A behaviour laboratory studies how live rats respond to a companion. It needs a robotic rat for animal interaction: a wheeled robot the size of an adult rat that chases, turns on the spot, rears up, bends round to groom and touches with its forepaws. People handle it daily between tests. A trailing cable would upset the animals, so it must carry its own energy and take orders by radio. An overhead camera already tracks everything in the arena.

The floor is smooth, with stray bedding, damp patches and animals that gnaw. Nothing may pin or crush a rat: a forepaw that meets resistance has to give way.

The maker is a robotics laboratory's precision workshop. It has one machinist, and no budget for tooling that only large batches repay. This is a premium research instrument. Cost matters less than size, movement and repair in-house.

| Target or limit | Value |
|---|---|
| Volume | 5 a year |
| Length, spine straight, without tail | at most 280 mm |
| Width of the rigid body, spine straight, without tail | at most 80 mm |
| Height on all fours | at most 110 mm |
| Mass, ready to run | at most 900 g |
| Running speed | at least 0.8 m/s |
| Turning | on the spot |
| Rearing: trunk raised from its resting line | at least 60° |
| Nose turned sideways against the rump, trunk raised | at least 110° each way |
| Load lifted by one forepaw | at least 10 g |
| Supply, to suit the laboratory's chargers | 11.1 V |
| Run on one charge, at a mean 15 W | 1 hour |
| Surroundings | indoors; bedding, damp, gnawing |

---

**What the animals ask of the machine**

Chasing needs speed and quick turns. Rearing and grooming need a long trunk that lifts and bends. I budget about 430 g for everything ahead of the hip, with its centre 79 mm from the hip axis when the spine is straight. Holding that level takes 0.43 × 9.81 × 0.079 = 0.33 N m, the heaviest load in the robot. Thirteen driven axes cover the movements: two wheels, hip, four in the waist, two in the neck and two in each foreleg.

**Running fast in a narrow body**

Two driven wheels and two ball casters let the robot spin on the spot. A 13 mm gear motor with encoder is 46.5 mm long. Two end to end across the body would take 93 mm, against a limit of 80. So they lie lengthwise, and a pair of mitre gears turns each drive outward.

The tyres are O-rings, 30 mm across when fitted. At 3,820°/s, or 66.7 rad/s, they run at 66.7 × 0.015 = 1.0 m/s. The rated 0.03 N m a wheel gives 4 N of push in all. The centre of mass lies an estimated 40 mm ahead of the axle and the casters 65 mm ahead, so the wheels carry only about 38% of the weight. Grip sets the acceleration, not the motors.

**Where the battery can stand**

An hour at 15 W takes 15 / 11.1 = 1.35 Ah. To yield that even when worn to 80%, the pack is rated at 1.35 / 0.8 = 1.7 Ah. One of 1.32 Ah, 19 mm deep, would last only 0.98 h when new. Thicker cells of the same kind bring the depth to 19 × 1.7 / 1.32 = 24.5 mm; a taller pack would stand in the way of the rearing trunk.

The pack thus measures 65 × 34 × 24.5 mm. Flat on the base it would lie over the wheel motors, whose tops are at 21.5 mm, but there the belly hangs at about 23 mm. It therefore stands upright behind the axle, where it also counterweights the trunk. A printed holder carries it, with the controller on the holder's right wall.

**Lifting the trunk**

The neck's micro servos are rated at 0.06 N m, far below the 0.33 needed. A 33 × 15 mm servo rated at 0.45 N m, 0.9 at peak, drives the left hip link directly. The right link turns on a flanged bearing, and a 4 mm brace joins the two.

Beyond the hip, about 407 g hangs 43 mm from the rear waist joint, which asks 0.17 N m.

**Four spine movements in a short waist**

Each end of the waist must pitch and yaw. Separate servos of the hip's size are strong enough, but two of them can't share one centre. The second adds at least its 15 mm width at each joint. That takes the straight length from 253 to about 283 mm, past the limit of 280.

I choose a bevel differential at each end instead. Two mitre gears on upright shafts drive a third on the cross shaft. Turning alike they give yaw, and against each other pitch, so both motors work on either movement. Four 10 mm motors stand between the differentials and drive through 30-tooth pinions and 52-tooth wheels. Each joint gets 0.23 N m rated and 0.45 at peak.

- **Bearings:** at peak each input carries 0.225 N m. On a mean gear radius of 4.2 mm that is 54 N. The gear overhangs by as much as its two bearings are apart, which doubles the load on the inner one. With the separating force it comes to about 120 N, against a static rating of 180.
- **Pins:** a 1.2 mm coiled pin holds 900 N in double shear, or 900 × 1.5 mm = 1.35 N m on a 3 mm shaft. That is three times the peak.
- **Alignment:** the gear centres must stay 20.5 mm apart. Tongues on two tie plates line up the waist plates and motor brackets, with 0.03 mm of play.

**Forepaws that give way**

The yaw servo leaves 10.75 mm on each side of the chest, and another micro servo is 11.5 mm wide. A geared servo would also hold on against an animal. Linear ultrasonic motors are slimmer, and their friction sliders slip under overload.

Two 1 N motors push each shoulder's carriage, whose pin works a slotted lever. The lever arm is least when upright: 2 N × 6 mm = 0.012 N m. Near that position, 10 g at 56 mm and the leg's own 15 g at about 28 mm need about 0.01. The elbow's 0.5 N acts on at least 13 mm and gives 0.0065 N m, against about 0.004 for the same load. Friction takes part of both. Fully back, the shoulder's lever leans 60.5° and slips only at 0.012 / cos² 60.5° = 0.05 N m, about 0.9 N at the paw, plus friction. If tests show that it grips there, its swing must be cut short. The paws swing freely between stops.

**Neck and head**

The yaw servo stands in the chest. A printed bracket spans from its horn to a pivot below, and carries the pitch servo. The hollow head hangs on one aluminium arm.

**Leads that follow the spine**

Six leads and the trunk cable cross hip and rear waist in one 5.8 mm spiral wrap, tied at both ends and hanging in a free loop. Yaw swings its tie on the waist sideways, so the loop is 112 mm long, for ties that are never more than 86 mm apart. The trunk cable feeds a second board on the chest, which drives forelegs and neck. That leaves one cable, not a bundle, from waist to chest.

**Making five a year**

- Most flat plates and links are laser cut from 6061-T6 aluminium and finished in drill jigs. Deep or stepped pieces are milled, and wheels turned, from the same alloy.
- Shafts are 420 stainless, turned, hardened and ground. Pinions in 303 stainless and spur wheels in brass are turned and hobbed.
- Covers, hind legs, head, neck bracket and paws are printed in resin, which allows domes and hollows without tooling.
- The silicone tail needs the one mould, a simple two-part one.
- Motors, servos, mitre gears, bearings, casters, O-rings, magnets and battery are bought.

**Building and opening it**

The base comes first: casters, wheels in their bearing blocks, motors, deck and hip servo. The differentials are built and shimmed separately, then closed between the waist plates. Hip links join waist to base. The chest is pressed together on its four guide rods, fitted with legs, neck and head, and screwed to the front links. Hind legs, battery holder and controller follow. All leads but the battery's are plugged in and tied before the shoulder and controller covers go on. The pack lifts out by hand for charging.

**Check against the brief**

The model below still lacks the changes called for from here on, and must not be released without them.

| Target | Verdict |
|---|---|
| 5 a year | Met: one small mould, otherwise jigs and general machines |
| Length | Met: 253 mm straight, of 280; the soft nose and soft rear must both fit in the rest |
| Width | Met: 70 mm, of 80, over wheels and controller cover |
| Height | Met: 94 mm, of 110, at the back cover |
| Mass | To be tested: the pieces add up to an estimated 845 g, without the leads and the components on the boards. That leaves less than 900 − 845 = 55 g for all changes together, so it must be weighed with them |
| Speed | Met by the drive's rating: 1.0 m/s against 0.8, clear of walls and animals |
| Turning on the spot | Met: each wheel has its own motor, and the casters roll any way |
| Rearing | To be tested: an estimated 67° before the trunk meets the servo mount |
| Sideways turn | Met: 65° front waist + 65° neck = 130° against 110°, with the hip raised at least 25° and the left foreleg swung back |
| Forepaw | To be tested: about 0.01 N m needed of 0.012 where the shoulder's lever is weakest, before friction and the drag of sheathed leads. If these take more than the 0.002 left, it needs stronger motors |
| 11.1 V | Met: three lithium cells in series |
| Orders by radio | To be tested: the controller is to carry a radio, whose aerial has to be placed and tried in the arena |
| One hour | Met by the pack's rating: 1.7 Ah × 11.1 V / 15 W = 1.26 h when new, and 1.01 h when worn to 80% |
| Surroundings | Gnawing: missed while leads, pack and silicone tail lie open to teeth. Bedding and damp: to be tested |
| Nothing pins a rat | Missed: the forepaws are built to slip, but the geared hip, waist and neck can press on an animal. Each needs slipping clutches, and the hip a spring to carry the trunk, so that its clutch can let go early; the force left has to be tested on a dummy |
| Repair in-house | Not shown: screws and pins open most of it, but how the forelegs' glued motors come out has to be worked out |
| Daily handling | Not shown: it needs a marked grip, clear of joints and harness |
| Cost | Not costed |

These weak spots remain:

- The harness loop stands out about 48 mm from the middle on the right, beyond the rigid body, where a rat can gnaw it. Braided steel must sheathe it and every other lead in reach, and a closed case the pack. The case has to be worked out, since it must clear the rearing trunk and open for charging; whether the joints still move freely has to be tested. Rats can also bite pieces off the silicone tail, so it needs a tougher skin.
- The casters' flanges clear the floor by only 2.8 mm, so deep bedding will stop the robot. If stray bedding does so in tests, the whole base must ride higher, on larger balls and wheels.
- There is no bumper. The resin neck won't survive a wall at full speed, so the camera must keep the robot clear. A rat in front could be hurt too, so the controller holds the robot to a lower speed near walls and animals, which the camera tracks; how low has to be found by test. The head also needs a soft nose that stops the wheels on touch, and its give and its switch have to be worked out. The rear needs the same, since reversing can press a rat against a wall.
- Several joint ranges open only after the trunk has lifted, and the controller has to enforce that. A slipped clutch would mislead it, so each joint's angle must be measured beyond its clutch.

design.py (build123d, millimetres) builds the pieces and their assembly, and ends with product, the parts list, where each made piece names the folder of its shop programs. Part 1 of 4:

FILE: design.py
"""Waseda Rat No. 5: a wheeled robot rat with 13 driven axes. The nose points to -x, its left side to -y."""
import math
from collections import defaultdict

from build123d import *


# Pose; positive lifts the nose
HIP_ANGLE, REAR_ANGLE, FRONT_ANGLE, SHOULDER_ANGLE = 28, -34.5, 1, 5

# Threads: pitch, clearance hole, countersink
PITCH = {1.6: 0.35, 2: 0.4}
CLEAR = {1.6: 1.8, 2: 2.2}
SINK = {1.6: 3.2, 2: 4.5}
COARSE_CLEAR = 2  # ISO 273 coarse, for M1.6 in printed pieces
TAPPING_D, TAPPING_PILOT, SET_SCREW_L = 1.7, 1.3, 2.5

# Fits, on the diameter; a lead-in is a 45 degree chamfer
PRESS, SLIP, RUNNING, LEAD_IN = 0.02, 0.02, 0.05, 0.3
LEAD_D, SENSOR_LEAD_D, PAIR_D, TRUNK_D = 1.5, 1, 0.6, 1.8  # cables of six, four, two and eight cores
HARNESS_D, HARNESS_RING = 5.8, 1.7  # over its spiral wrap; six leads lie on this radius round the trunk cable
BEND = 3  # a lead's least radius, in diameters
FINGER_T, FINGER_W, BAND_T, BAND_W, BAND_ROOM = 1.5, 4, 0.8, 2.5, 1  # what the harness's ties go round, their band, and the room for it
MAGNET_D, MAGNET_SEAT_D = 3, 3.05  # the position sensors' magnets

# Every steel screw and set screw in a metal thread goes in with low-strength thread locker; gears, pivots and guides are greased, the leg motors' rods run dry.

# Shafts, flanged bearings and mitre gears
SHAFT_D, FLAT = 3, 1.1  # FLAT: from the axis to a set screw's flat
SLIDING_D = SHAFT_D - 0.01  # where a bearing goes on by hand, since no anvil would reach behind it
PIN_D, PIN_LENGTH = 1.2, 8  # ISO 8750 coiled pins, 900 N in double shear or 1.35 N m on the waist's shafts
BEARING_D, BEARING_W, FLANGE_D, FLANGE_T, INNER_RING_D = 6, 2, 7.2, 0.6, 4.2  # MF63
INPUT_BEARING_D, INPUT_BEARING_W, INPUT_FLANGE_D, INPUT_FLANGE_T = 8, 3, 9.5, 0.7  # F693, static rating 180 N, against 123 N at the waist's peak torque
SEAT_D, INPUT_SEAT_D, BORE_D = BEARING_D - 0.01, INPUT_BEARING_D - 0.01, SHAFT_D + SLIP  # the bearings' M7 seats, and a hub's bore
MODULE, MITRE_TEETH = 0.5, 20
MITRE_TOE, MITRE_SCREW, MITRE_BACK, MITRE_HUB_R = 3.8, 7.3, 9.1, 4  # from the apex
SEAT, INPUT_SEAT = MITRE_BACK + FLANGE_T, MITRE_BACK + INPUT_FLANGE_T  # from the apex to the wall behind a mitre gear

# Base
AXLE_Z = 15
BASE_Z, BASE_T, BASE_FRONT, BASE_STEP, BASE_REAR, BASE_HALF = 4, 3, -75, -16.5, 12, 34
BASE_TOP = BASE_Z + BASE_T
CASTER_X, CASTER_Y, CASTER_D, BALL_D = -65, 24, 15, 10
CASTER_SEAT_D = CASTER_D - 0.04  # a light press, since the seat lies round the ball's equator and the ball must stay free
BOX_FRONT, BOX_HALF, BLOCK_T, DECK_Z, DECK_T, MOTOR_PLATE_T = -14.5, 26, 6, 24.5, 2, 4
DECK_TOP = DECK_Z + DECK_T
BLOCK_Y, BLOCK_SCREWS = BOX_HALF - BLOCK_T / 2, (-11.5, 8)
MOTOR_PLATE_SCREW_Y = 3.2
BOX_SCREWS = [(x, s * BLOCK_Y) for s in (-1, 1) for x in BLOCK_SCREWS] + [(BOX_FRONT + MOTOR_PLATE_T / 2, s * MOTOR_PLATE_SCREW_Y) for s in (-1, 1)]
DRIVE_Y, DRIVE_D, DRIVE_LENGTH, DRIVE_PILOT, DRIVE_SCREW_R = BOX_HALF - BLOCK_T - SEAT, 13, 46.5, 6, 4.75
DRIVE_COLLAR, GEAR_SPACER_D = 2, 5  # a spacer on the collar of the motor's shaft sets the mitre gear
GEAR_SPACER_L = -BOX_FRONT - DRIVE_COLLAR - MITRE_BACK
WHEEL_Y, WHEEL_D, WHEEL_HALF, TYRE_BORE, TYRE_CORD, SPIGOT_D = 31.75, 27, 3.25, 24, 3, 8
WHEEL_SCREW_R, WHEEL_SET_Z, WHEEL_TURN = 9.5, 1.6, 6
WHEEL_SCREWS = [(WHEEL_SCREW_R * math.cos(math.radians(a)), WHEEL_SCREW_R * math.sin(math.radians(a))) for a in (135, 315, 45, 225)]
AXLE_LENGTH = 20.4
AXLE_FLATS = [(0, 5), (17.8, AXLE_LENGTH)]
FOOT_SCREW, FOOT_PEG, FOOT_NUT_Z = (-30, 24), (-21, 27), 10

# Hip
HIP_X, HIP_Z, HIP_LENGTH = -1.5, 42, 40
SERVO_W, SERVO_LOW, SERVO_HIGH, LUG_Y, LUG_T = 15, -8.5, 24.5, -6, 2  # heights from the hip axis
LUG_SCREWS = [(x, z) for z in (SERVO_LOW - 2.5, SERVO_HIGH + 2.5) for x in (-3.6, 3.6)]
MOUNT_TOP, MOUNT_Y, SERVO_BACK_Y, SERVO_POCKET_X = 72, 9.5, 11.5, SERVO_W / 2 + 0.1
MOUNT_SCREWS = [(-5, 8), (9, -2), (9, 12)]
HOLDER_SCREWS = [(2, 40), (2, 62)]
LINK_T, LINK_Y, HIP_LINK_Y, CRANK_X = 3, 11.5, 15.5, -24
IDLER_Y = HIP_LINK_Y - FLANGE_T - 0.3
RELIEF_X, RELIEF_DEPTH = -35.5, 0.8  # a shallow step at the crank's foot lets the waist motors swing in
HIP_R, HIP_END_R, HIP_END_X = 9.5, 6.2, -38.7
HORN_SCREWS, HORN_PILOT = [(0, 6), (0, -6)], 5
HIP_COVER_SCREWS, HIP_COVER_T = [(6, 0), (-6, 0)], 4
BRACE, BRACE_D, BRACE_THREAD = (-19.5, -2.5), 4, 6
PIN_TILT = 22  # the cross shaft's pins lean outward, so that a punch passes the spur wheels

# Battery and its holder
WALL_T, HOLDER_HALF, HOLDER_Z, HOLDER_TOP, HOLDER_REAR, HOLDER_LIP = 3, 21, 3, 69.5, 45, 33
BATTERY, BATTERY_Y, BATTERY_Z = (24.5, 34, 65), -2.5, 14
LINER_T, PAD_T, PAD_H = 0.2, 3.2, 16  # the foam pad is squeezed to 2.3
BOARD_SIZE, BOARD_T, BOARD_AT = (24, 58), 1.6, (26, 19.6, 36)
BOARD_FACE, BOARD_WALL = BOARD_AT[1] + BOARD_T, (14.8, 15.8)
PLUG_TOP = BOARD_FACE + 6.3  # a JST SH plug in its upright header; as much again is left for the bends of the leads
BOARD_SCREWS, HOOD_SCREWS = [(8.8, -17.3), (-7.3, 26.3)], [(-9.4, -5.1), (9.3, 26.3)]
BOARD_HOLES = BOARD_SCREWS + HOOD_SCREWS
FIN_L, FIN_T, FIN_Z, FIN_ROOT_Y, FIN_ROOM = 24, 2, (27.3, 38.3), 9.5, 0.3  # a fin of the servo mount takes the heat of the controller's motor bridges
FIN_Y = BOARD_WALL[1] + FIN_T  # its face toward the board
BRIDGE_PAD, DRIVER_PAD, DRIVER_PAD_X = (19, 11, 2), (7, 19, 3), -1.6  # soft thermal pads under the controller's and the leg driver's bridges
HOOD_Y, HOOD_WALL, HOOD_GAP, HOOD_SEAT, WHEEL_ARCH = 35, 1.2, 0.3, 3, AXLE_Z + 0.5  # the controller's cover
HARNESS_AT, HARNESS_TILT, HARNESS_SPLAY = (8, 30.8, 59.5), 15, 12  # where it is tied to the holder's post; it leaves upward and outward
PLUGS = {"battery": (-4.3, 16), "switch": (7.6, 22.2), "trunk": (-5.6, 10.5), "hip": (6.5, 11.3), "upper sensor": (-2.7, 5.1), "lower sensor": (5.5, 5.1),
         "rear upper": (-5.5, -0.3), "rear lower": (5.5, -0.3), "front upper": (-5.5, -5.7), "front lower": (5.5, -5.7),
         "left wheel": (-5.5, -11.1), "right wheel": (5.5, -11.1)}  # rearward and upward from the board's middle
TAIL_Y, TAIL_Z, TAIL_TILT, TAIL_NECK = -3, 10, 6.5, 5
TAIL = [(0, 0, 3.8), (9.5, -2.4, 3.8), (18, -8, 3.8), (23, -17, 3.7), (23.5, -27, 3.6), (18.5, -37.5, 3.4), (8, -47, 3.2), (-8.5, -56, 2.9),
        (-25, -62, 2.6), (-38.5, -63.3, 2.3), (-50.5, -61, 2), (-62.5, -57.6, 1.6)]  # x, y, radius

# Waist, from its middle
WAIST_HALF = 24
WHEEL_TEETH, PINION_TEETH, BACKLASH = 52, 30, 0.05
MOTOR_X, MOTOR_D, MOTOR_FACE, MOTOR_BACK, MOTOR_SHAFT_D, MOTOR_FLAT = 6.7, 10, 14.5, 31.2, 2, 0.8
MOTOR_SCREW_R, MOTOR_COLLAR_D = 3.8, 3
MOTOR_SEAT_D = MOTOR_D + SLIP
MOTOR_Y = math.sqrt((MODULE * (WHEEL_TEETH + PINION_TEETH) / 2) ** 2 - (WAIST_HALF - MOTOR_X) ** 2)
GEAR_Z, GEAR_W, PINION_W, GEAR_HUB_D, PINION_HUB_D, HUB_Z, HUB_SET_Z = 23.5, 2, 2.4, 10, 7, 17, 19.5
LEAD_SLOT = LEAD_D + 0.9  # a motor's lead passes this slot as its tail passes bracket and plate
PINION_DEPTH, SHAFT_END = 6, 27.2  # of the pinion's bore; where its journal and the input shafts end
CASE_X, CASE_Y, CASE_Z, CASE_R, LID_Z, ROOM_X, ROOM_R = 10, 11.1, 14.3, 3.5, 10.6, 6.7, 3
CASE_BOSS_D, CASE_BOSS_Z = 11, 17.8  # sets an input shaft's two bearings 6.4 apart
SHIM_D, SHIM_T, END_FLOAT = 4.5, 0.35, 0.05  # on each side of a spur wheel; picked at a dry fit, before the wheel is pinned, to leave this float or less
SPUR_Z, SPUR_PIN_Z = CASE_BOSS_Z + INPUT_FLANGE_T + SHIM_T + END_FLOAT, 20.6
ANGLE_MAGNET_D, ANGLE_MAGNET_H = 4, 1.5
CUP_D, CUP_H, CUP_FLOOR, CUP_STEM_D, CUP_STEM_L, CUP_HOLE_L = 5.5, 1.5, 0.5, 1.5, 2, 2.5  # centres that magnet on the input shaft, and passes the waist plate's bore
LID_SCREWS = [(8.35, -5), (-8.35, 5)]
PLATE_Z, PLATE_T, PLATE_X, PLATE_Y, PLATE_END, PLATE_ARM = 25.5, 4, 14.3, 20, 36, 7
PLATE_MID, PLATE_TOP, PLATE_SCREW_X = PLATE_Z + PLATE_T / 2, PLATE_Z + PLATE_T, 12
BRACKET_Z, BRACKET_T, BRACKET_X, BRACKET_LUG_Y, BRACKET_CORNER = 11.5, 4.5, 12.8, 16.8, 17.5
TIE_X, TIE_Z, TIE_T, BAR_T, TIE_SCREW_X, TIE_SCREW_Z = 8.5, 20, 3, 1.5, 6.5, 17.3
TONGUE_W, TONGUE_H, GROOVE_W, GROOVE_DEPTH = 4, 1, 4.03, 2  # the tie plates' tongues line up plates and brackets
FLANK_PLACE = 0.012  # plus or minus, on each flank of tongue and groove; both flanks are finished in one pass
SEAT_POSITION = 0.02  # of the seats for the waist motors and their pinions' bearings, reamed in the same set-up as the grooves
ANCHOR_T, ANCHOR_TOP, HARNESS_TIE_Z, TRUNK_TIE_X, TRUNK_BAR_W = FINGER_T + BAND_ROOM, 24.7, 10.5, -7.5, 3  # the harness anchor on the right tie plate
STRIP_SIZE, STRIP_T, STRIP_HOLES = (55, 8), 0.8, [(-12, 0), (12, 0)]  # the waist's sensor boards
INPUT_LENGTH, INPUT_RELIEF = SHAFT_END - MITRE_TOE, GEAR_Z + GEAR_W / 2 - MITRE_TOE  # beyond the spur wheel, the shaft is ground to a sliding fit
INPUT_PINS = (MITRE_SCREW - MITRE_TOE, SPUR_PIN_Z - MITRE_TOE)
CROSS_HALF, LINK_MID = LINK_Y + LINK_T, LINK_Y + LINK_T / 2
CROSS_PINS = (-LINK_MID, MITRE_SCREW, LINK_MID)
CLIP_D, CLIP_T, CLIP_AT = 2.3, 0.6, -9.05  # DIN 6799 groove
CLIP_GROOVE = (CLIP_AT, CLIP_AT + CLIP_T + 0.05)
COVER_X, COVER_END_Y, COVER_Y, COVER_CROWN, COVER_WALL, BACK_RIM, BELLY_RIM = 39.7, 11.5, 22.5, 35.2, 1.2, 19.5, 23
COVER_SCREW_Z, COVER_THREAD = PLATE_MID + 0.4, 4.8  # midway between the dome and the lower edge of a cover's end wall
BACK_STEP = (17.5, 24)  # the back cover's side windows are wider up to this height

# Chest, from the front waist joint
CHEST_FRONT, CHEST_REAR, CHEST_HALF, FRAME_T, CHEST_Z, CHEST_T, POST_Z = -43, -19, 16.5, 3, 6.5, 2.5, -30.5
CHEST_TOP = CHEST_Z + CHEST_T
LINK_SCREWS = [(-15, -8), (-15, -16)]
BULKHEAD_X, PAD_X, POST_Y, SERVO_GAP = -21.1, -15, 14.2, 6  # faces of the rear frame, and half the front frame's gap
FLOOR_SCREW_Y, TOP_OVERHANG = 3, 0.7
TOP_SCREWS = [(x, s * y) for x, y in ((CHEST_FRONT + FRAME_T / 2, 13.5), (-18, 3.5)) for s in (-1, 1)]
POST_SCREW = (14, -26.5)
CAPE_NOTCH_X, CAPE_NOTCH_Y = -33, 10.3
CAPE_SCREWS, CAPE_SCREW_D, CAPE_PILOT = [(-38.2, s * 14) for s in (-1, 1)], 1.4, 1.1  # the driver passes outside the shoulder motors' rods
LEAD_WINDOW, LEAD_WINDOW_SIZE = (-34, 11.3), (3.4, 7.4)  # wide enough for the legs' plugs
LEAD_SLEEVE_Y, LEAD_SLEEVE = 13.2, (3.3, 2.5, 3.5)  # a rubber sleeve holds the shoulder motors' leads in each window
LEG_NOTCH, LEG_NOTCH_ANGLE = (-32.3, 12.1), 30  # from the window outward and back, for the leads of a foreleg
LEG_SLEEVE, LEG_SLEEVE_AT = (2.5, 1.7, 7), 3  # lies in that notch, and carries them out over the shoulder's lever
TRUNK_INLET = (-23.5, 23)
DRIVER_SIZE, DRIVER_T, DRIVER_X, SPACER_H = (12.2, 29.4), 1, -25.3, 3
DRIVER_HOLES = [(3.9, -12), (3.9, 12)]
DRIVER_PLUGS = {"trunk": (3.95, 0), "neck": (0, 3.25), "lower": (0, 9.35), "leg": (-3.95, 4.45), "upper": (-3.95, 11.75)}  # right side and middle
FLOOR_Z, FLOOR_T, FLOOR_HALF = -25, 3, 6.5

# Neck and head
NECK_X, HEAD_X, HEAD_Z = -48, -23, -7  # the head's axis is counted from the neck's
MICRO_W, MICRO_L, MICRO_H, MICRO_HORN, HORN_R = 11.5, 23, 27, 32.5, 9.5
MICRO_SCREWS = [(x, y) for x in (-4, 15.5) for y in (-4, 4)]
MICRO_HORN_SCREWS = [(6.8, -3.6), (6.8, 3.6), (-6.8, -3.6), (-6.8, 3.6)]
HORN_BOSS, MICRO_THREAD = 3.5, 5.6  # depths of the threads in horn and case
STRAP_T, STRAP_HALF, CRADLE_Y, CRADLE_T, CRADLE_RECESS = 2.5, 6, -16.5, 2, 0.7
NECK_SLEEVE_AT, GUARD_SLEEVE_AT, SLEEVE_WALL = (-11.6, 0, 0), (-4.5, 8.4, -19), 0.9  # feet of the sleeves that hold the pitch servo's lead on each side of the yaw joint
HORN_TOP, HEAD_ARM_Y, HEAD_ARM_T = FLOOR_Z + FLOOR_T + MICRO_HORN, CRADLE_Y + MICRO_HORN, 1.5
HEAD_SCREWS = [(-17, -3), (-22.5, -4)]
SKULL = [(-45.5, 2.2, -14.5, -9.3), (-43.5, 3.5, -15, -6.8), (-41, 5, -15.8, -3.9), (-38, 6.7, -16.4, -0.7), (-34.5, 8.4, -16.1, 2.8), (-31.5, 9.7, -17, 5.5), (-28, 11, -17.5, 8.4),
         (-23.5, 12.4, -17.6, 11.7), (-18, 13.6, -17.8, 15), (-12.5, 14.3, -18, 17.5), (-7, 14.5, -18, 19.2), (-1.5, 14.5, -18, 20)]  # x, half width, chin, brow; the mouth is a dip between lip and chin
EYE, EYE_D = (-24.5, 9, 5.3), 5.5

# Forelegs, from the shoulder
SHOULDER_X, SHOULDER_Z, SHOULDER_Y, PIVOT_L, LEVER_T = -26.5, -12, 16.8, 3, 2.8
LEG_Y, ARM_HALF, ARM_R, ELBOW = 24.8, 2.8, 3.5, (-6.7, -28)
SHOULDER_RANGE, ELBOW_RANGE = (-36, 54), (-39, 15)
LEVER_H, LEVER_ANGLE, LEVER_SLOT = 6, 24.5, (5.6, 12.4)
GUIDE_D, GUIDE_L, SHORT_GUIDE_L, SLIDER_L = 2, 28, 24, 4
SHOULDER_ROD_Y, SHOULDER_RODS, SHOULDER_GUIDE_Y, SHOULDER_GUIDES = 12, (-2, -12.5), 8, (-9, 0.5)  # heights in the chest
SHOULDER_DISC, SHOULDER_ROD_D, SHOULDER_COLLARS = 10, 2, (4, 3)  # a shoulder motor
CARRIAGE_X, CARRIAGE_Y, CARRIAGE_Z = (-2.9, 2), (6, 12.8), (-15.5, 4.5)  # x from its pin
CARRIAGE_MID, BOSS_D, BOSS_L, SHOULDER_MAGNET_Y, LEVER_PIN_L = sum(CARRIAGE_X) / 2, 3.7, 4, 10, 12
ELBOW_DISC, ELBOW_ROD_D, ELBOW_COLLARS, FOOT_COLLAR_L = 7, 1.4, (3, 2.5), 1.5  # an elbow motor
ARM_BACK, GUIDE_X, ROD_X, LEDGE_Z = -4.4, -2.4, 1, -4.8
NOTCH_W = ELBOW_COLLARS[1] + 0.05
POST_X, POST_TOP, LACING_Z, ARM_LEAD_Z = (5.2, 7), 1.2, -1.4, -6.3  # the leg's two leads are laced to a post behind the motor
CRANK_R, CRANK_ANGLE, PUSH_LENGTH, PUSH_T, PUSH_X, PUSH_R = 12.7, -46, 17.5, 4, 13.3, 2.4
BLOCK_Z, BLOCK_DROP, ELBOW_MAGNET = (-2.4, 6.1), 2.5, (-1.9, 3.6)  # heights from the block's pin
ROD_HOLE_D, GLUE_HOLE_D = 2.7, 1.5  # under the slider's shoulder, and in both sides of its seat
ARM_COVER_Z, ARM_COVER_T = (-19, -2.3), 2.8
TAB_SIZE, TAB_T, TAB_Z = (5.4, 12.6), 0.6, -11.7  # the elbow's sensor board
FOREARM_T, SLEEVE_L, SLEEVE_D, BLOCK_PIN_D, PAW_PIN_D = 2, 6, 3, 2.5, 2
HEEL = (CRANK_R * math.cos(math.radians(CRANK_ANGLE)), CRANK_R * math.sin(math.radians(CRANK_ANGLE)))
WRIST, PAW_STOP_R, PAW_STOP_ANGLE, PAW_SWING = (-21.3, -9.8), 3.6, 8, 30
PAW_STOP = (WRIST[0] + PAW_STOP_R * math.cos(math.radians(PAW_STOP_ANGLE)), WRIST[1] + PAW_STOP_R * math.sin(math.radians(PAW_STOP_ANGLE)))

X, Y, Z = Vector(1, 0, 0), Vector(0, 1, 0), Vector(0, 0, 1)
ABOVE, BELOW = (Align.CENTER, Align.CENTER, Align.MIN), (Align.CENTER, Align.CENTER, Align.MAX)
CUT = Mode.SUBTRACT


def polar(r, angle):
    return r * math.cos(math.radians(angle)), r * math.sin(math.radians(angle))


def level(z):
    """Sketch plane (x, y) at this height; extrudes upward."""
    return Plane.XY.offset(z)


def flank(y):
    """Sketch plane (x, z) at this y; extrudes toward the robot's left, -y."""
    return Plane.XZ.offset(-y)


def across(x):
    """Sketch plane (y, z) at this x; extrudes toward the tail."""
    return Plane.YZ.offset(x)


def facing(point, out, x_dir=None):
    return Location(Plane(origin=point, x_dir=x_dir, z_dir=out))


def contour(*corners):
    """A polygon through (u, v) or (u, v, corner radius)."""
    with BuildSketch() as sketch:
        area = sum(a[0] * b[1] - a[1] * b[0] for a, b in zip(corners, corners[1:] + corners[:1]))
        Polygon(*[c[:2] for c in (corners if area > 0 else corners[::-1])], align=None)
        for u, v, radius in (c for c in corners if len(c) == 3):
            fillet(sketch.vertices().sort_by_distance((u, v, 0))[0], radius)
    return sketch.sketch


def both_ways(*corners):
    """A contour that is symmetric about u = 0, from its corners on the side of +u."""
    return contour(*corners, *[(-c[0], *c[1:]) for c in corners[::-1]])


def wrap(*discs):
    """The outline drawn anticlockwise round discs (u, v, radius); a negative radius is a hollow."""
    tangents = []
    for a, b in zip(discs, discs[1:] + discs[:1]):
        way = Vector(b[:2]) - Vector(a[:2])
        out = way.normalized().rotate(Axis.Z, -math.degrees(math.acos((a[2] - b[2]) / way.length)))
        tangents.append((Vector(a[:2]) + out * a[2], Vector(b[:2]) + out * b[2]))
    with BuildSketch() as sketch:
        with BuildLine():
            for (start, end), (onward, _) in zip(tangents, tangents[1:] + tangents[:1]):
                Line(start, end)
                TangentArc(end, onward, tangent=end - start)
        make_face()
    return sketch.sketch


def block(xs, ys, zs, mode=Mode.ADD):
    with Locations((sum(xs) / 2, sum(ys) / 2, sum(zs) / 2)):
        Box(*[abs(b - a) for a, b in (xs, ys, zs)], mode=mode)


def turned(*profile, mode=Mode.ADD):
    """A profile of (radius, z), revolved about z."""
    revolve(Plane.XZ * contour(*profile), Axis.Z, mode=mode)


def drill(spots, out, d, depth):
    with Locations(*[facing(spot, out) for spot in spots]):
        Cylinder(d / 2, depth, align=BELOW, mode=CUT)


def tap(spots, out, d, depth):
    """A blind thread, with its core hole two pitches deeper."""
    drill(spots, out, d, depth)
    drill(spots, out, d - PITCH[d], depth + 2 * PITCH[d])


def countersink(spots, out, d, depth, mouth):
    with Locations(*[facing(spot, out) for spot in spots]):
        Cone(d / 2, mouth / 2, (mouth - d) / 2, align=BELOW, mode=CUT)
    drill(spots, out, d, depth)


def sunk(spots, out, d, depth):
    """Clearance holes for countersunk screws."""
    countersink(spots, out, CLEAR[d], depth, SINK[d])


def seat(spots, out, d, depth, both_ends=False):
    """A bore with a lead-in."""
    countersink(spots, out, d, depth, d + 2 * LEAD_IN)
    if both_ends:
        seat([Vector(spot) - out * depth for spot in spots], -out, d, depth)


def socket(top, flats, depth):
    with BuildSketch() as hexagon:
        RegularPolygon(flats / 2, 6, major_radius=False)
    extrude(level(top) * hexagon.sketch, -depth, mode=CUT)


def involute(teeth, module, steps):
    """Radius and half angle of a tooth's flank, from root to tip."""
    pitch, pressure = module * teeth / 2, math.radians(20)
    roll = lambda angle: math.tan(angle) - angle
    radii = [pitch - 1.25 * module + 2.25 * module * k / (steps - 1) for k in range(steps)]
    half = (math.pi * module / 2 - BACKLASH) / (2 * pitch) + roll(pressure)
    return [(r, math.degrees(half - roll(math.acos(min(1, pitch * math.cos(pressure) / r))))) for r in radii]


def spur_outline(teeth):
    side, step = involute(teeth, MODULE, 5), 360 / teeth
    edges = []
    for k in range(teeth):
        rising = [polar(r, k * step - a) for r, a in side]
        falling = [polar(r, k * step + a) for r, a in side[::-1]]
        edges += [Edge.make_line(*rising[:2]), Edge.make_three_point_arc(*rising[1:3], rising[-1]), Edge.make_line(rising[-1], falling[0]),
                  Edge.make_three_point_arc(falling[0], *falling[2:4]), Edge.make_line(*falling[3:]), Edge.make_line(falling[-1], polar(side[0][0], (k + 1) * step - side[0][1]))]
    return Face(Wire(edges))


# Base and wheels

def make_base_plate():
    with BuildPart() as plate:
        extrude(Rot(0, 0, -90) * both_ways((BASE_HALF, BASE_FRONT, 10), (BASE_HALF, BASE_STEP, 1), (BOX_HALF, BASE_STEP, 1.5), (BOX_HALF, BASE_REAR, 1)), BASE_T)
        seat([(CASTER_X, s * CASTER_Y, 0) for s in (-1, 1)], -Z, CASTER_SEAT_D, BASE_T)
        sunk([(x, y, 0) for x, y in BOX_SCREWS] + [(FOOT_SCREW[0], s * FOOT_SCREW[1], 0) for s in (-1, 1)], -Z, 2, BASE_T)
        drill([(FOOT_PEG[0], s * FOOT_PEG[1], BASE_T) for s in (-1, 1)], Z, 3, BASE_T)
    return plate.part


def make_gear_deck():
    with BuildPart() as deck:
        extrude(contour((BOX_FRONT, -BOX_HALF, 0.5), (BASE_REAR, -BOX_HALF, 0.5), (BASE_REAR, BOX_HALF, 0.5), (BOX_FRONT, BOX_HALF, 0.5)), DECK_T)
        drill([(x, y, DECK_T) for x, y in BOX_SCREWS], Z, CLEAR[2], DECK_T)
        sunk([(x, y, 0) for x, y in MOUNT_SCREWS], -Z, 2, DECK_T)
    return deck.part


def make_bearing_block():
    low, high = BASE_TOP - AXLE_Z, DECK_Z - AXLE_Z
    with BuildPart() as part:
        block((BOX_FRONT, BASE_REAR), (-BLOCK_T / 2, BLOCK_T / 2), (low, high))
        seat([(0, BLOCK_T / 2, 0)], Y, SEAT_D, BLOCK_T, both_ends=True)
        tap([(x, 0, high) for x in BLOCK_SCREWS], Z, 2, 5)
        tap([(x, 0, low) for x in BLOCK_SCREWS], -Z, 2, 6)
    return part.part


def make_motor_plate():
    low, high, half = BASE_TOP - AXLE_Z, DECK_Z - AXLE_Z, BOX_HALF - BLOCK_T - 0.1
    with BuildPart() as plate:
        block((0, MOTOR_PLATE_T), (-half, half), (low, high))
        seat([(0, s * DRIVE_Y, 0) for s in (-1, 1)], -X, DRIVE_PILOT, MOTOR_PLATE_T)
        sunk([(MOTOR_PLATE_T, s * DRIVE_Y, t * DRIVE_SCREW_R) for s in (-1, 1) for t in (-1, 1)], X, 1.6, MOTOR_PLATE_T)
        tap([(MOTOR_PLATE_T / 2, s * MOTOR_PLATE_SCREW_Y, high) for s in (-1, 1)], Z, 2, 5)
        tap([(MOTOR_PLATE_T / 2, s * MOTOR_PLATE_SCREW_Y, low) for s in (-1, 1)], -Z, 2, 6)
    return plate.part


def shaft_profile(start, end, d=SHAFT_D):
    r = d / 2
    return [(0, start), (r - 0.3, start), (r, start + 0.3), (r, end - 0.3), (r - 0.3, end), (0, end)]


def pin_hole(centre, direction, reach=SHAFT_D):
    drill([Vector(centre) + direction * reach], direction, PIN_D, 2 * reach)


def make_axle():
    with BuildPart() as axle:
        turned(*shaft_profile(0, AXLE_LENGTH))
        for span in AXLE_FLATS:
            block((FLAT, SHAFT_D), (-SHAFT_D, SHAFT_D), span, CUT)
    return axle.part


def make_gear_spacer():
    with BuildPart() as spacer:
        Cylinder(GEAR_SPACER_D / 2, GEAR_SPACER_L, align=ABOVE)
        drill([(0, 0, 0)], -Z, SHAFT_D + RUNNING, GEAR_SPACER_L)
    return spacer.part


HUB_END = BOX_HALF + FLANGE_T - WHEEL_Y
WHEEL_HUB_PROFILE = [(BORE_D / 2, HUB_END), (INNER_RING_D / 2, HUB_END), (INNER_RING_D / 2, HUB_END + 0.3), (4.5, HUB_END + 0.3), (4.5, -WHEEL_HALF),
                     (WHEEL_D / 2 - 0.4, -WHEEL_HALF), (WHEEL_D / 2, 0.4 - WHEEL_HALF), (WHEEL_D / 2, -TYRE_CORD / 2), (TYRE_BORE / 2, -TYRE_CORD / 2), (TYRE_BORE / 2, 0),
                     (SPIGOT_D / 2 - 0.02, 0), (SPIGOT_D / 2 - 0.02, WHEEL_HALF - 0.3), (SPIGOT_D / 2 - 0.32, WHEEL_HALF), (BORE_D / 2, WHEEL_HALF)]
WHEEL_RING_PROFILE = [(SPIGOT_D / 2, 0), (TYRE_BORE / 2 - 0.3, 0), (TYRE_BORE / 2, 0.3), (TYRE_BORE / 2, TYRE_CORD / 2), (WHEEL_D / 2, TYRE_CORD / 2), (WHEEL_D / 2, WHEEL_HALF - 0.4),
                      (WHEEL_D / 2 - 0.4, WHEEL_HALF), (SPIGOT_D / 2, WHEEL_HALF)]


def make_wheel_hub():
    with BuildPart() as hub:
        turned(*WHEEL_HUB_PROFILE)
        seat([(0, 0, HUB_END)], -Z, BORE_D, 1)
        drill([(x, y, 0) for x, y in WHEEL_SCREWS[:2]], Z, 2, WHEEL_HALF)
        sunk([(x, y, -WHEEL_HALF) for x, y in WHEEL_SCREWS[2:]], -Z, 2, WHEEL_HALF)
        drill([(SPIGOT_D / 2, 0, WHEEL_SET_Z)], X, 2, SPIGOT_D / 2)
    return hub.part


def make_wheel_ring():
    with BuildPart() as ring:
        turned(*WHEEL_RING_PROFILE)
        seat([(0, 0, 0)], -Z, SPIGOT_D, 1)
        sunk([(x, y, WHEEL_HALF) for x, y in WHEEL_SCREWS[:2]], Z, 2, WHEEL_HALF)
        countersink([(x, y, WHEEL_HALF) for x, y in WHEEL_SCREWS[2:]], Z, 2, WHEEL_HALF, 3.6)
    return ring.part


FINGER = Pos(HARNESS_AT) * Rot(0, 0, -HARNESS_SPLAY) * Rot(0, HARNESS_TILT, 0)  # on the harness's axis; x points to the controller
HOOD_X, HOOD_Z = ([middle + s * (size / 2 + HOOD_GAP + HOOD_WALL) for s in (-1, 1)] for middle, size in zip(BOARD_AT[::2], BOARD_SIZE))


def on_board(holes, y):
    return [(BOARD_AT[0] + u, y, BOARD_AT[2] - v) for u, v in holes]


def make_battery_holder():
    inner, lip, floor = BASE_REAR + WALL_T, HOLDER_REAR - WALL_T, HOLDER_Z + WALL_T
    bosses, bead, face = on_board(BOARD_HOLES, BOARD_AT[1]), BATTERY_Y - BATTERY[1] / 2, -HARNESS_D / 2
    with BuildPart() as holder:
        extrude(flank(HOLDER_HALF) * contour((BASE_REAR, HOLDER_Z), (HOLDER_REAR, HOLDER_Z, 0.5), (HOLDER_REAR, HOLDER_LIP, 0.5), (lip + 1, HOLDER_LIP), (lip, HOLDER_LIP - 1), (lip, floor),
                                             (inner, floor), (inner, HOLDER_TOP, 0.5), (BASE_REAR, HOLDER_TOP, 0.5)), 2 * HOLDER_HALF)
        block((inner, HOOD_X[1]), (BOARD_WALL[0], HOLDER_HALF), (floor, HOOD_Z[1]))  # side wall for the controller
        block((HOOD_X[1] - 1, lip + 1), (BOARD_WALL[0], HOLDER_HALF), (floor, HOLDER_LIP))  # joins that wall to the rear lip
        with BuildPart(mode=CUT):
            block((inner, HOOD_X[1] - 2), (BOARD_WALL[1], HOLDER_HALF), (floor + 1, HOOD_Z[1] - HOOD_WALL))
            block((HOOD_X[0] + HOOD_WALL, HOOD_X[1] - HOOD_WALL), (BOARD_AT[1] - 1.5, HOLDER_HALF), (HOOD_Z[0] + HOOD_WALL, HOOD_Z[1] - HOOD_WALL))
            drill([(0, HOLDER_HALF, AXLE_Z)], Y, 2 * (WHEEL_ARCH + HOOD_WALL), HOLDER_HALF)
        with Locations(*[facing(spot, Y) for spot in bosses]):
            Cylinder(2.3, BOARD_AT[1] - BOARD_WALL[1], align=BELOW)
        with BuildPart():  # a post with a tunnel for the harness's tie
            extrude(FINGER * contour((-3.2, face, 1), (-3.2, face - 4, 2), (6, face - 14), (9, face - 14), (9, face - 6), (3.2, face - 5), (3.2, face, 0.5)), FINGER_W / 2, both=True)
            extrude(FINGER * both_ways((BAND_W / 2 + 0.25, face - FINGER_T), (BAND_W / 2 + 0.25, face - FINGER_T - BAND_ROOM - 0.2)), FINGER_W, both=True, mode=CUT)
            block((HOOD_X[0] - 0.2, HOLDER_REAR), (HOLDER_HALF, HOOD_Y), (HOLDER_Z, HOLDER_TOP), CUT)
            block((BASE_REAR + 1, HOLDER_REAR), (0, HOLDER_HALF), (HOLDER_Z, HOLDER_TOP), CUT)
        drill(bosses, Y, TAPPING_PILOT, 4)
        for y in (-4.5, 11):
            block((inner, lip - 5), (y - 0.8, y + 0.8), (floor, BATTERY_Z))  # ribs under the battery
        block((inner, inner + 2), (bead - 1.5, bead - 0.3), (floor, HOLDER_LIP))  # a bead keeps the pack from sliding out sideways
        sunk([(inner, y, z) for y, z in HOLDER_SCREWS], X, 2, WALL_T)
        heights, far = (FIN_Z[0] - FIN_ROOM, FIN_Z[1] + FIN_ROOM), FIN_Y + FIN_ROOM
        block((BASE_REAR, BASE_REAR + FIN_T + 0.2), (FIN_ROOT_Y - FIN_ROOM, far), heights, CUT)  # recess and slot for the servo mount's fin
        block((BASE_REAR, HOOD_X[1] - WALL_T), (BOARD_WALL[1] - 0.2, far), heights, CUT)
        drill([(HOLDER_REAR, TAIL_Y, TAIL_Z)], X, TAIL_NECK - 0.4, WALL_T)  # squeezes the tail's neck, so that it doesn't turn
    return holder.part


def hood_form(wall):
    """The body of the controller's cover, less a wall: it clears the wheel, and its top front corner is cut off."""
    (front, back), (low, high) = HOOD_X, HOOD_Z
    with BuildPart() as form:
        extrude(flank(HOOD_Y - wall) * contour(*[(x, z, 1.5 - wall) for x, z in ((front + wall, low + wall), (back - wall, low + wall), (back - wall, high - wall), (front + wall, high - wall))]),
                HOOD_Y - HOLDER_HALF - 0.1)
        drill([(0, HOOD_Y, AXLE_Z)], Y, 2 * (WHEEL_ARCH + wall), HOOD_Y)
        split(bisect_by=Plane(origin=(front, HOOD_Y, high), z_dir=(1, -1, -1)).offset(5 + wall))
    return form.part


def make_controller_cover():
    """Keeps bedding, wet and teeth off the controller."""
    (front, _), (_, high), face = HOOD_X, HOOD_Z, BOARD_FACE
    plug_x, lever_x = (BOARD_AT[0] + PLUGS[name][0] for name in ("battery", "switch"))
    with BuildPart() as cover:
        add(hood_form(0))
        add(hood_form(HOOD_WALL), mode=CUT)
        with Locations(*[facing(spot, Y) for spot in on_board(HOOD_SCREWS, face)]):
            Cylinder(2.4, HOOD_Y - face, align=ABOVE)
        drill(on_board(HOOD_SCREWS, HOOD_Y), Y, 3.4, HOOD_Y - face - HOOD_SEAT)
        drill(on_board(HOOD_SCREWS, HOOD_Y), Y, 1.9, HOOD_Y - face)
        block((plug_x - 5.5, plug_x + 5.5), (face - 0.3, face + 5.8), (high - 6, high), CUT)  # for the battery's plug
        block((lever_x - 3.9, lever_x + 3.9), (HOLDER_HALF, face + 6), (high - HOOD_WALL, high), CUT)  # for the stop switch's lever
        block((front, front + HOOD_WALL), (HOLDER_HALF, HOOD_Y - HOOD_WALL), (HARNESS_AT[2] - HARNESS_D / 2 - 2, high - HOOD_WALL), CUT)  # for the harness
        for depth, heights in ((2, (49.5, 52)), (5, (30, 34))):
            block((front, front + HOOD_WALL), (HOLDER_HALF, PLUG_TOP + depth), heights, CUT)  # for the leads of hip servo and wheel motors
    return cover.part


def make_tail():
    with BuildPart() as tail:
        with BuildLine(mode=Mode.PRIVATE) as spine:
            Spline(*[row[:2] for row in TAIL], tangents=((1, 0), (-1, 0.28)))
        path = spine.edge()
        for x, y, radius in TAIL:
            with BuildSketch(Plane(origin=(x, y, 0), x_dir=Z, z_dir=path.tangent_at(Vector(x, y, 0)))):
                Circle(radius)
        loft()
        neck = TAIL_NECK / 2  # a button that is pushed through the holder's wall
        revolve(Plane.XZ * contour((0, 0), (0, neck), (-WALL_T, neck), (-WALL_T, neck + 0.7), (-WALL_T - 0.6, neck + 0.7), (-WALL_T - 2.5, neck - 0.5), (-WALL_T - 2.5, 0)), Axis.X)
    return tail.part


def hind_leg(side):
    inside = -(HIP_LINK_Y + LINK_T + HIP_COVER_T + 0.4)
    with BuildPart() as leg:
        extrude(flank(inside) * wrap((-29.5, 35, 5.5), (-2.5, 43.5, 9)), 6.3)  # thigh
        fillet(leg.faces().sort_by(Axis.Y)[0].edges(), 2.6)
        extrude(flank(inside - 2.2) * contour((-32, 38), (-30, 38.9), (-31.5, 42), (-33.5, 41)), 2, mode=CUT)  # knee notch
        with BuildPart() as shin:
            extrude(flank(inside - 0.3) * contour((-32, 32), (-22.5, 16.5), (-25, 10), (-17, 10), (-16.5, 17, 2), (-26, 34)), 4.8)
            fillet(shin.faces().sort_by(Axis.Y)[0].edges(), 0.8)
        with BuildPart() as foot:
            extrude(level(BASE_TOP) * contour((-17.2, -22.5, 2), (-24, -20.5), (-33, -18.3, 8), (-46.5, -18.8, 1), (-46.5, -21.6, 1), (-35, -23.7), (-35, -24.7), (-47, -25.4, 1),
                                             (-47, -28.3, 1), (-35, -32, 8), (-17.2, -32.5, 3)), 9)
            extrude(flank(0) * contour((-48, 8.6), (-35, 11.2, 20), (-25.5, 11.4, 5), (-21, 15), (-16, 15), (-16, 20), (-48, 20)), BASE_HALF, mode=CUT)
            extrude(across(-48) * contour((-33, 8.5), (-28.2, 16), (-33, 16)), 32, mode=CUT)
        nut = (FOOT_SCREW[0], -FOOT_SCREW[1])
        with BuildSketch(level(FOOT_NUT_Z)):
            with Locations(nut):
                RegularPolygon(2.05, 6, major_radius=False)
        extrude(amount=3, mode=CUT)
        drill([(*nut, FOOT_NUT_Z)], Z, CLEAR[2], FOOT_NUT_Z - BASE_TOP)
        with Locations((FOOT_PEG[0], -FOOT_PEG[1], BASE_TOP)):
            Cylinder(1.4, 2.5, align=BELOW)
        if side > 0:
            mirror(about=Plane.XZ, mode=Mode.REPLACE)
    return leg.part


def make_left_hind_leg():
    return hind_leg(-1)


def make_right_hind_leg():
    return hind_leg(1)


# Hip

def make_servo_mount():
    foot, top, front, back = DECK_TOP - HIP_Z, MOUNT_TOP - HIP_Z, -SERVO_W / 2, BASE_REAR - HIP_X
    low, high, wall = SERVO_LOW - 0.1, SERVO_HIGH + 0.1, SERVO_BACK_Y + 0.4
    with BuildPart() as mount:
        extrude(across(front) * contour((LUG_Y, foot), (IDLER_Y, foot), (IDLER_Y, 5, 1), (MOUNT_Y, 5, 3), (MOUNT_Y, top), (LUG_Y, top)), back - front)
        extrude(across(front) * contour((LUG_Y - 1, low), (wall, low, 2.2), (wall, high), (LUG_Y - 1, high)), SERVO_POCKET_X - front, mode=CUT)
        tap([(x, LUG_Y, z) for x, z in LUG_SCREWS], -Y, 2, 5)
        drill([(0, IDLER_Y, 0)], Y, 2, IDLER_Y - wall)
        tap([(x - HIP_X, y, foot) for x, y in MOUNT_SCREWS], -Z, 2, 4.7)
        tap([(back, y, z - HIP_Z) for y, z in HOLDER_SCREWS], X, 2, 3.7)
        heights = [z - HIP_Z for z in FIN_Z]
        block((back, back + FIN_T), (FIN_ROOT_Y, FIN_Y), heights)  # the fin's root lies in the holder's wall, and the fin behind the controller
        block((back, back + FIN_L), (FIN_Y - FIN_T, FIN_Y), heights)
    return mount.part


HIP_PIN_WAY = Z.rotate(Axis.Y, PIN_TILT + REAR_ANGLE)
CRANK_RISE = HIP_LINK_Y - LINK_Y
CRANK_SHIFT = 1.2  # between the crank's inner and outer slope


def hip_link(side):
    outer = HIP_LINK_Y + LINK_T
    with BuildPart() as link:
        extrude(flank(-LINK_Y) * wrap((HIP_END_X, 0, HIP_END_R), (0, 0, HIP_R)), outer - LINK_Y)
        extrude(contour((-50, -LINK_Y), (CRANK_X + CRANK_SHIFT - CRANK_RISE, -LINK_Y), (CRANK_X + CRANK_SHIFT, -HIP_LINK_Y), (12, -HIP_LINK_Y), (12, -outer),
                        (CRANK_X, -outer), (CRANK_X - CRANK_RISE - RELIEF_DEPTH, RELIEF_DEPTH - CROSS_HALF), (RELIEF_X, RELIEF_DEPTH - CROSS_HALF),
                        (RELIEF_X, -CROSS_HALF), (-50, -CROSS_HALF)), HIP_R + 1, both=True, mode=Mode.INTERSECT)
        seat([(-HIP_LENGTH, -LINK_Y, 0)], Y, BORE_D, LINK_T)
        pin_hole((-HIP_LENGTH, -LINK_MID, 0), HIP_PIN_WAY, 8)
        sunk([(BRACE[0], -outer, BRACE[1])], -Y, 2, LINK_T)  # flush, so that the waist swings past
        if side < 0:
            sunk([(x, -outer, z) for x, z in HORN_SCREWS], -Y, 2, LINK_T)
            drill([(x, -outer, z) for x, z in HIP_COVER_SCREWS], -Y, CLEAR[2], LINK_T)
            seat([(0, -HIP_LINK_Y, 0)], Y, HORN_PILOT, LINK_T)  # centres on the horn's pilot
        else:
            drill([(x, -outer, z) for x, z in HIP_COVER_SCREWS], -Y, 2, LINK_T)
            seat([(0, -HIP_LINK_Y, 0)], Y, SEAT_D, LINK_T)
            mirror(about=Plane.XZ, mode=Mode.REPLACE)
    return link.part


def make_left_hip_link():
    return hip_link(-1)


def make_right_hip_link():
    return hip_link(1)


def make_hip_cover():
    with BuildPart() as cover:
        extrude(wrap((-15.5, -6.3, 1.5), (0, 0, HIP_R + 1), (-15.5, 6.3, 1.5)), HIP_COVER_T)
        fillet(cover.faces().sort_by(Axis.Z)[-1].edges(), 1)
        sunk([(x, y, HIP_COVER_T) for x, y in HIP_COVER_SCREWS], Z, 2, HIP_COVER_T)
        drill([(0, 0, 0)], -Z, 5.6, 1.5)  # room for the idler screw's head
    return cover.part


BRACE_PROFILE = [(0, -HIP_LINK_Y), (BRACE_D / 2 - 0.2, -HIP_LINK_Y), (BRACE_D / 2, 0.2 - HIP_LINK_Y), (BRACE_D / 2, HIP_LINK_Y - 0.2), (BRACE_D / 2 - 0.2, HIP_LINK_Y), (0, HIP_LINK_Y)]


def make_hip_brace():
    with BuildPart() as brace:
        turned(*BRACE_PROFILE)
        for s in (-1, 1):
            tap([(0, 0, s * HIP_LINK_Y)], Z * s, 2, BRACE_THREAD)
    return brace.part


# Waist

def case_outline(half_x, half_y, radius):
    return both_ways((half_x, -half_y, radius), (half_x, half_y, radius))


def input_boss(s):
    """Under the case (s = -1) or on the lid, with the bore for both bearings of an input shaft."""
    with Locations(facing(Z * s * CASE_Z, Z * s)):
        Cylinder(CASE_BOSS_D / 2, CASE_BOSS_Z - CASE_Z, align=ABOVE)
    seat([Z * s * CASE_BOSS_Z], Z * s, INPUT_SEAT_D, CASE_BOSS_Z - INPUT_SEAT, both_ends=True)


def make_differential_case():
    with BuildPart() as case:
        extrude(level(-CASE_Z) * case_outline(CASE_X, CASE_Y, CASE_R), CASE_Z + LID_Z)
        extrude(level(-INPUT_SEAT) * case_outline(ROOM_X, SEAT, ROOM_R), INPUT_SEAT + LID_Z, mode=CUT)
        input_boss(-1)
        drill([(0, CASE_Y, 0)], Y, SEAT_D, 2 * CASE_Y)
        tap([(x, y, LID_Z) for x, y in LID_SCREWS], Z, 1.6, 5)
    return case.part


def make_differential_lid():
    with BuildPart() as lid:
        extrude(level(LID_Z) * case_outline(CASE_X, CASE_Y, CASE_R), CASE_Z - LID_Z)
        extrude(level(INPUT_SEAT) * case_outline(ROOM_X - 0.02, SEAT - 0.02, ROOM_R), LID_Z - INPUT_SEAT)  # spigot
        chamfer(lid.faces().sort_by(Axis.Z)[0].edges(), LEAD_IN)
        input_boss(1)
        drill([(x, y, CASE_Z) for x, y in LID_SCREWS], Z, CLEAR[1.6], CASE_Z - LID_Z)
    return lid.part


def make_input_shaft():
    with BuildPart() as shaft:
        turned(*shaft_profile(0, INPUT_LENGTH))
        turned((SLIDING_D / 2, INPUT_RELIEF), (SHAFT_D, INPUT_RELIEF), (SHAFT_D, INPUT_LENGTH), (SLIDING_D / 2, INPUT_LENGTH), mode=CUT)
        for z in INPUT_PINS:
            pin_hole((0, 0, z), X)
        drill([(0, 0, INPUT_LENGTH)], Z, CUP_STEM_D, CUP_HOLE_L)  # for the magnet cup
    return shaft.part


STEM_R, CUP_BORE = (CUP_STEM_D - RUNNING) / 2, ANGLE_MAGNET_D + RUNNING

def make_magnet_cup():
    """Its stem is glued in the input shaft's end, and the magnet in its pocket."""
    with BuildPart() as cup:
        turned((0, -CUP_STEM_L), (STEM_R, -CUP_STEM_L), (STEM_R, 0), (CUP_D / 2, 0), (CUP_D / 2, CUP_H), (0, CUP_H))
        drill([(0, 0, CUP_H)], Z, CUP_BORE, CUP_H - CUP_FLOOR)
    return cup.part


def make_cross_shaft():
    with BuildPart() as shaft:
        turned(*shaft_profile(-CROSS_HALF, CROSS_HALF, SLIDING_D))
        start, end = CLIP_GROOVE
        turned((CLIP_D / 2, start), (SHAFT_D, start), (SHAFT_D, end), (CLIP_D / 2, end), mode=CUT)
        for z in CROSS_PINS:
            pin_hole((0, 0, z), X)
    return shaft.part


# Spur wheel and pinion have their origin in the middle of the teeth.
WHEEL_TIP, PINION_TIP = MODULE * (WHEEL_TEETH + 2) / 2, MODULE * (PINION_TEETH + 2) / 2
SPUR_WHEEL_PROFILE = [(r, z - GEAR_Z) for r, z in [
    (BORE_D / 2, SPUR_Z), (GEAR_HUB_D / 2 - 0.3, SPUR_Z), (GEAR_HUB_D / 2, SPUR_Z + 0.3), (GEAR_HUB_D / 2, GEAR_Z - GEAR_W / 2),
    (WHEEL_TIP, GEAR_Z - GEAR_W / 2), (WHEEL_TIP, GEAR_Z + GEAR_W / 2), (BORE_D / 2, GEAR_Z + GEAR_W / 2)]]
PINION_BORE, JOURNAL_R = MOTOR_SHAFT_D + SLIP, (SHAFT_D - SLIP) / 2
PINION_PROFILE = [(r, z - GEAR_Z) for r, z in [
    (0, HUB_Z), (PINION_HUB_D / 2 - 0.3, HUB_Z), (PINION_HUB_D / 2, HUB_Z + 0.3), (PINION_HUB_D / 2, GEAR_Z - PINION_W / 2), (PINION_TIP, GEAR_Z - PINION_W / 2),
    (PINION_TIP, GEAR_Z + PINION_W / 2), (JOURNAL_R, GEAR_Z + PINION_W / 2), (JOURNAL_R, SHAFT_END - 0.3), (JOURNAL_R - 0.3, SHAFT_END), (0, SHAFT_END)]]


def spur_gear(profile, teeth, bore, depth):
    with BuildPart() as gear:
        turned(*profile)
        extrude(spur_outline(teeth), 10, both=True, mode=Mode.INTERSECT)
        seat([(0, 0, profile[0][1])], -Z, bore, depth)
    return gear.part


def make_spur_wheel():
    with BuildPart() as wheel:
        add(spur_gear(SPUR_WHEEL_PROFILE, WHEEL_TEETH, BORE_D, 1))
        pin_hole((0, 0, SPUR_PIN_Z - GEAR_Z), X, GEAR_HUB_D / 2)
    return wheel.part


def make_pinion():
    """Its journal runs in the waist plate, which takes the tooth load off the gearhead's bearing."""
    with BuildPart() as pinion:
        add(spur_gear(PINION_PROFILE, PINION_TEETH, PINION_BORE, PINION_DEPTH))
        drill([(0, 0, HUB_Z - GEAR_Z)], -Z, 1.85, PINION_DEPTH + 0.7)  # the reamer's pilot hole
        drill([(PINION_HUB_D / 2, 0, HUB_SET_Z - GEAR_Z)], X, 2, PINION_HUB_D / 2)
    return pinion.part


def grooves(height):
    """For the tie plates' tongues."""
    for s in (-1, 1):
        extrude(both_ways((GROOVE_W / 2, s * (PLATE_Y - GROOVE_DEPTH), 1), (GROOVE_W / 2, s * PLATE_Y)), height, dir=Z, mode=CUT)


def lead_slots(height):
    """From the holes for the motors' tails to the edge."""
    for s in (-1, 1):
        block((s * MOTOR_X, s * PLATE_X), (-s * MOTOR_Y - LEAD_SLOT / 2, -s * MOTOR_Y + LEAD_SLOT / 2), (0, height), CUT)


def make_waist_plate():
    with BuildPart() as plate:
        extrude(both_ways((PLATE_X, -PLATE_Y), (PLATE_X, -PLATE_ARM, 2.5), (PLATE_END, -PLATE_ARM, 2), (PLATE_END, PLATE_ARM, 2), (PLATE_X, PLATE_ARM, 2.5), (PLATE_X, PLATE_Y)), PLATE_T)
        grooves(PLATE_T)
        seat([(s * MOTOR_X, s * MOTOR_Y, 0) for s in (-1, 1)], -Z, SEAT_D, PLATE_T)
        seat([(s * WAIST_HALF, 0, 0) for s in (-1, 1)], -Z, BEARING_D, PLATE_T)  # H7, a push fit: the plate lifts off the input shafts' bearings
        drill([(s * MOTOR_X, -s * MOTOR_Y, PLATE_T) for s in (-1, 1)], Z, MOTOR_D + 0.5, PLATE_T)
        lead_slots(PLATE_T)
        drill([(x, y, PLATE_T) for x, y in STRIP_HOLES], Z, 1.6, PLATE_T)
        for s in (-1, 1):
            tap([(t * PLATE_SCREW_X, s * PLATE_Y, PLATE_T / 2) for t in (-1, 1)], Y * s, 2, 4.2)
            tap([(s * PLATE_END, 0, COVER_SCREW_Z - PLATE_Z)], X * s, 1.6, COVER_THREAD)
    return plate.part


def make_motor_bracket():
    """Two motors are screwed into blind seats; the tails of the other two pass through."""
    web = BRACKET_Z + BRACKET_T - MOTOR_FACE
    with BuildPart() as bracket:
        extrude(both_ways((TIE_X, -PLATE_Y), (BRACKET_X, -BRACKET_CORNER), (BRACKET_X, BRACKET_CORNER), (TIE_X, PLATE_Y)), BRACKET_T)
        drill([(s * WAIST_HALF, 0, BRACKET_T) for s in (-1, 1)], Z, 2 * WHEEL_TIP + 1.2, BRACKET_T)
        for s in (-1, 1):
            seat([(s * MOTOR_X, s * MOTOR_Y, 0)], -Z, MOTOR_SEAT_D, BRACKET_T - web)
            drill([(s * MOTOR_X, s * MOTOR_Y, BRACKET_T)], Z, MOTOR_COLLAR_D + 0.3, web)
            sunk([(s * MOTOR_X + t * MOTOR_SCREW_R, s * MOTOR_Y, BRACKET_T) for t in (-1, 1)], Z, 1.6, web)
            seat([(s * MOTOR_X, -s * MOTOR_Y, 0)], -Z, MOTOR_D + 0.1, BRACKET_T)
            block((-TIE_X, TIE_X), (s * BRACKET_LUG_Y, s * PLATE_Y), (BRACKET_T, TIE_Z - BRACKET_Z))
            drill([(t * TIE_SCREW_X, s * PLATE_Y, TIE_SCREW_Z - BRACKET_Z) for t in (-1, 1)], Y * s, 2, PLATE_Y - BRACKET_LUG_Y)
        grooves(TIE_Z - BRACKET_Z)
        lead_slots(BRACKET_T)
    return bracket.part


def make_tie_plate():
    end, bar = PLATE_Z + PLATE_T, TIE_Z + TIE_T - BAR_T
    with BuildPart() as tie:
        extrude(both_ways((PLATE_X, -end), (PLATE_X, -bar), (TIE_X, -bar, 1.6), (TIE_X, bar, 1.6), (PLATE_X, bar), (PLATE_X, end)), TIE_T)
        for s in (-1, 1):
            extrude(across(0) * contour((s * TIE_Z, TIE_T), (s * bar, BAR_T), (s * end, BAR_T), (s * end, TIE_T)), PLATE_X, both=True, mode=CUT)
            drill([(t * PLATE_SCREW_X, s * PLATE_MID, BAR_T) for t in (-1, 1)], Z, CLEAR[2], BAR_T)
            drill([(t * TIE_SCREW_X, s * TIE_SCREW_Z, TIE_T) for t in (-1, 1)], Z, CLEAR[2], TIE_T)
        block((-TONGUE_W / 2, TONGUE_W / 2), (-end, end), (-TONGUE_H, 0))
        chamfer(tie.faces().sort_by(Axis.Z)[0].edges(), LEAD_IN)
    return tie.part


def make_harness_anchor():
    """The harness is tied to its hanging finger, midway between the screws, and the trunk cable to the bar over its slot."""
    x, top, half, foot = TRUNK_TIE_X, ANCHOR_TOP, TIE_SCREW_X + 3, TIE_SCREW_Z - 3
    finger, toe, slot = FINGER_W / 2, HARNESS_TIE_Z - BAND_W / 2 - 1, top - TRUNK_BAR_W
    with BuildPart() as anchor:
        extrude(flank(ANCHOR_T) * contour((x - 3.5, top, 1), (x - 3.5, foot, 2), (-finger, foot, 1), (-finger, toe, 1), (-finger - 1.5, toe - 1), (-finger - 1.5, toe - 2.5, 0.5),
                                          (finger + 1.5, toe - 2.5, 0.5), (finger + 1.5, toe - 1), (finger, toe, 1), (finger, foot, 1), (half, foot, 2), (half, top, 3)), ANCHOR_T)
        with BuildSketch(flank(ANCHOR_T)):
            with Locations((x, slot - 0.8)):
                SlotOverall(4.4, 1.6)
        extrude(amount=ANCHOR_T, mode=CUT)
        block((-half, half), (0, BAND_ROOM), (toe - 2.5, foot), CUT)
        sunk([(s * TIE_SCREW_X, ANCHOR_T, TIE_SCREW_Z) for s in (-1, 1)], Y, 2, ANCHOR_T)
    return anchor.part


def cover_form(rim, wall):
    """The eight-sided, domed body of a waist cover, less a wall."""
    x, y, end_y = COVER_X - wall, COVER_Y - wall, COVER_END_Y - 0.7 * wall
    along, over = 190, 80  # radii of the dome
    with BuildPart() as form:
        extrude(level(rim) * contour(*[(s * u, s * v, r) for s, corner in ((1, 2.5), (-1, 5.5)) for u, v, r in ((PLATE_X, -y, 3), (x, -end_y, corner - wall), (x, end_y, corner - wall), (PLATE_X, y, 3))]), COVER_CROWN)
        with Locations(Location((0, 0, COVER_CROWN - along), (90, 0, 0))):
            Torus(along - over, over - wall, mode=Mode.INTERSECT)
    return form.part


def waist_cover(rim, lead_side):
    with BuildPart() as cover:
        add(cover_form(rim, 0))
        fillet(cover.faces().sort_by(Axis.Z)[-1].edges(), 1.5)
        add(cover_form(rim - 1, COVER_WALL), mode=CUT)
        block((-PLATE_X - 0.3, PLATE_X + 0.3), (-COVER_Y - 1, COVER_Y + 1), (rim, PLATE_TOP + 0.2), CUT)
        block((-3.2, 3.2), (lead_side * (PLATE_Y - 2), lead_side * COVER_Y), (rim, PLATE_TOP + LEAD_D + 0.2), CUT)  # the leads leave on the right
        for s in (-1, 1):
            block((s * PLATE_END, s * (COVER_X - 0.8)), (-3.5, 3.5), (PLATE_Z - 0.4, PLATE_Z + PLATE_T + 1.3))  # screw pad
            countersink([(s * COVER_X, 0, COVER_SCREW_Z)], X * s, COARSE_CLEAR, COVER_X - PLATE_END, SINK[1.6])
    return cover.part


def make_back_cover():
    with BuildPart() as cover:
        add(waist_cover(BACK_RIM, 1))
        block((-BACK_STEP[0], BACK_STEP[0]), (-COVER_Y - 1, COVER_Y + 1), (BACK_RIM, BACK_STEP[1]), CUT)
        block((PLATE_END, COVER_X + 1), (-MOUNT_Y - 0.7, MOUNT_Y + 0.7), (BACK_RIM, PLATE_Z - 0.4), CUT)  # lets the servo mount in when the trunk rears
    return cover.part


def make_belly_cover():
    with BuildPart() as cover:
        add(waist_cover(BELLY_RIM, -1))
        extrude(flank(0) * contour((-COVER_X - 1, BELLY_RIM), (-24, BELLY_RIM), (-COVER_X - 1, BELLY_RIM + 1.8)), COVER_Y, both=True, mode=CUT)  # lets the front links dip
    return cover.part


# Chest

FRONT_PIN_WAY = Z.rotate(Axis.Y, -PIN_TILT - FRONT_ANGLE)
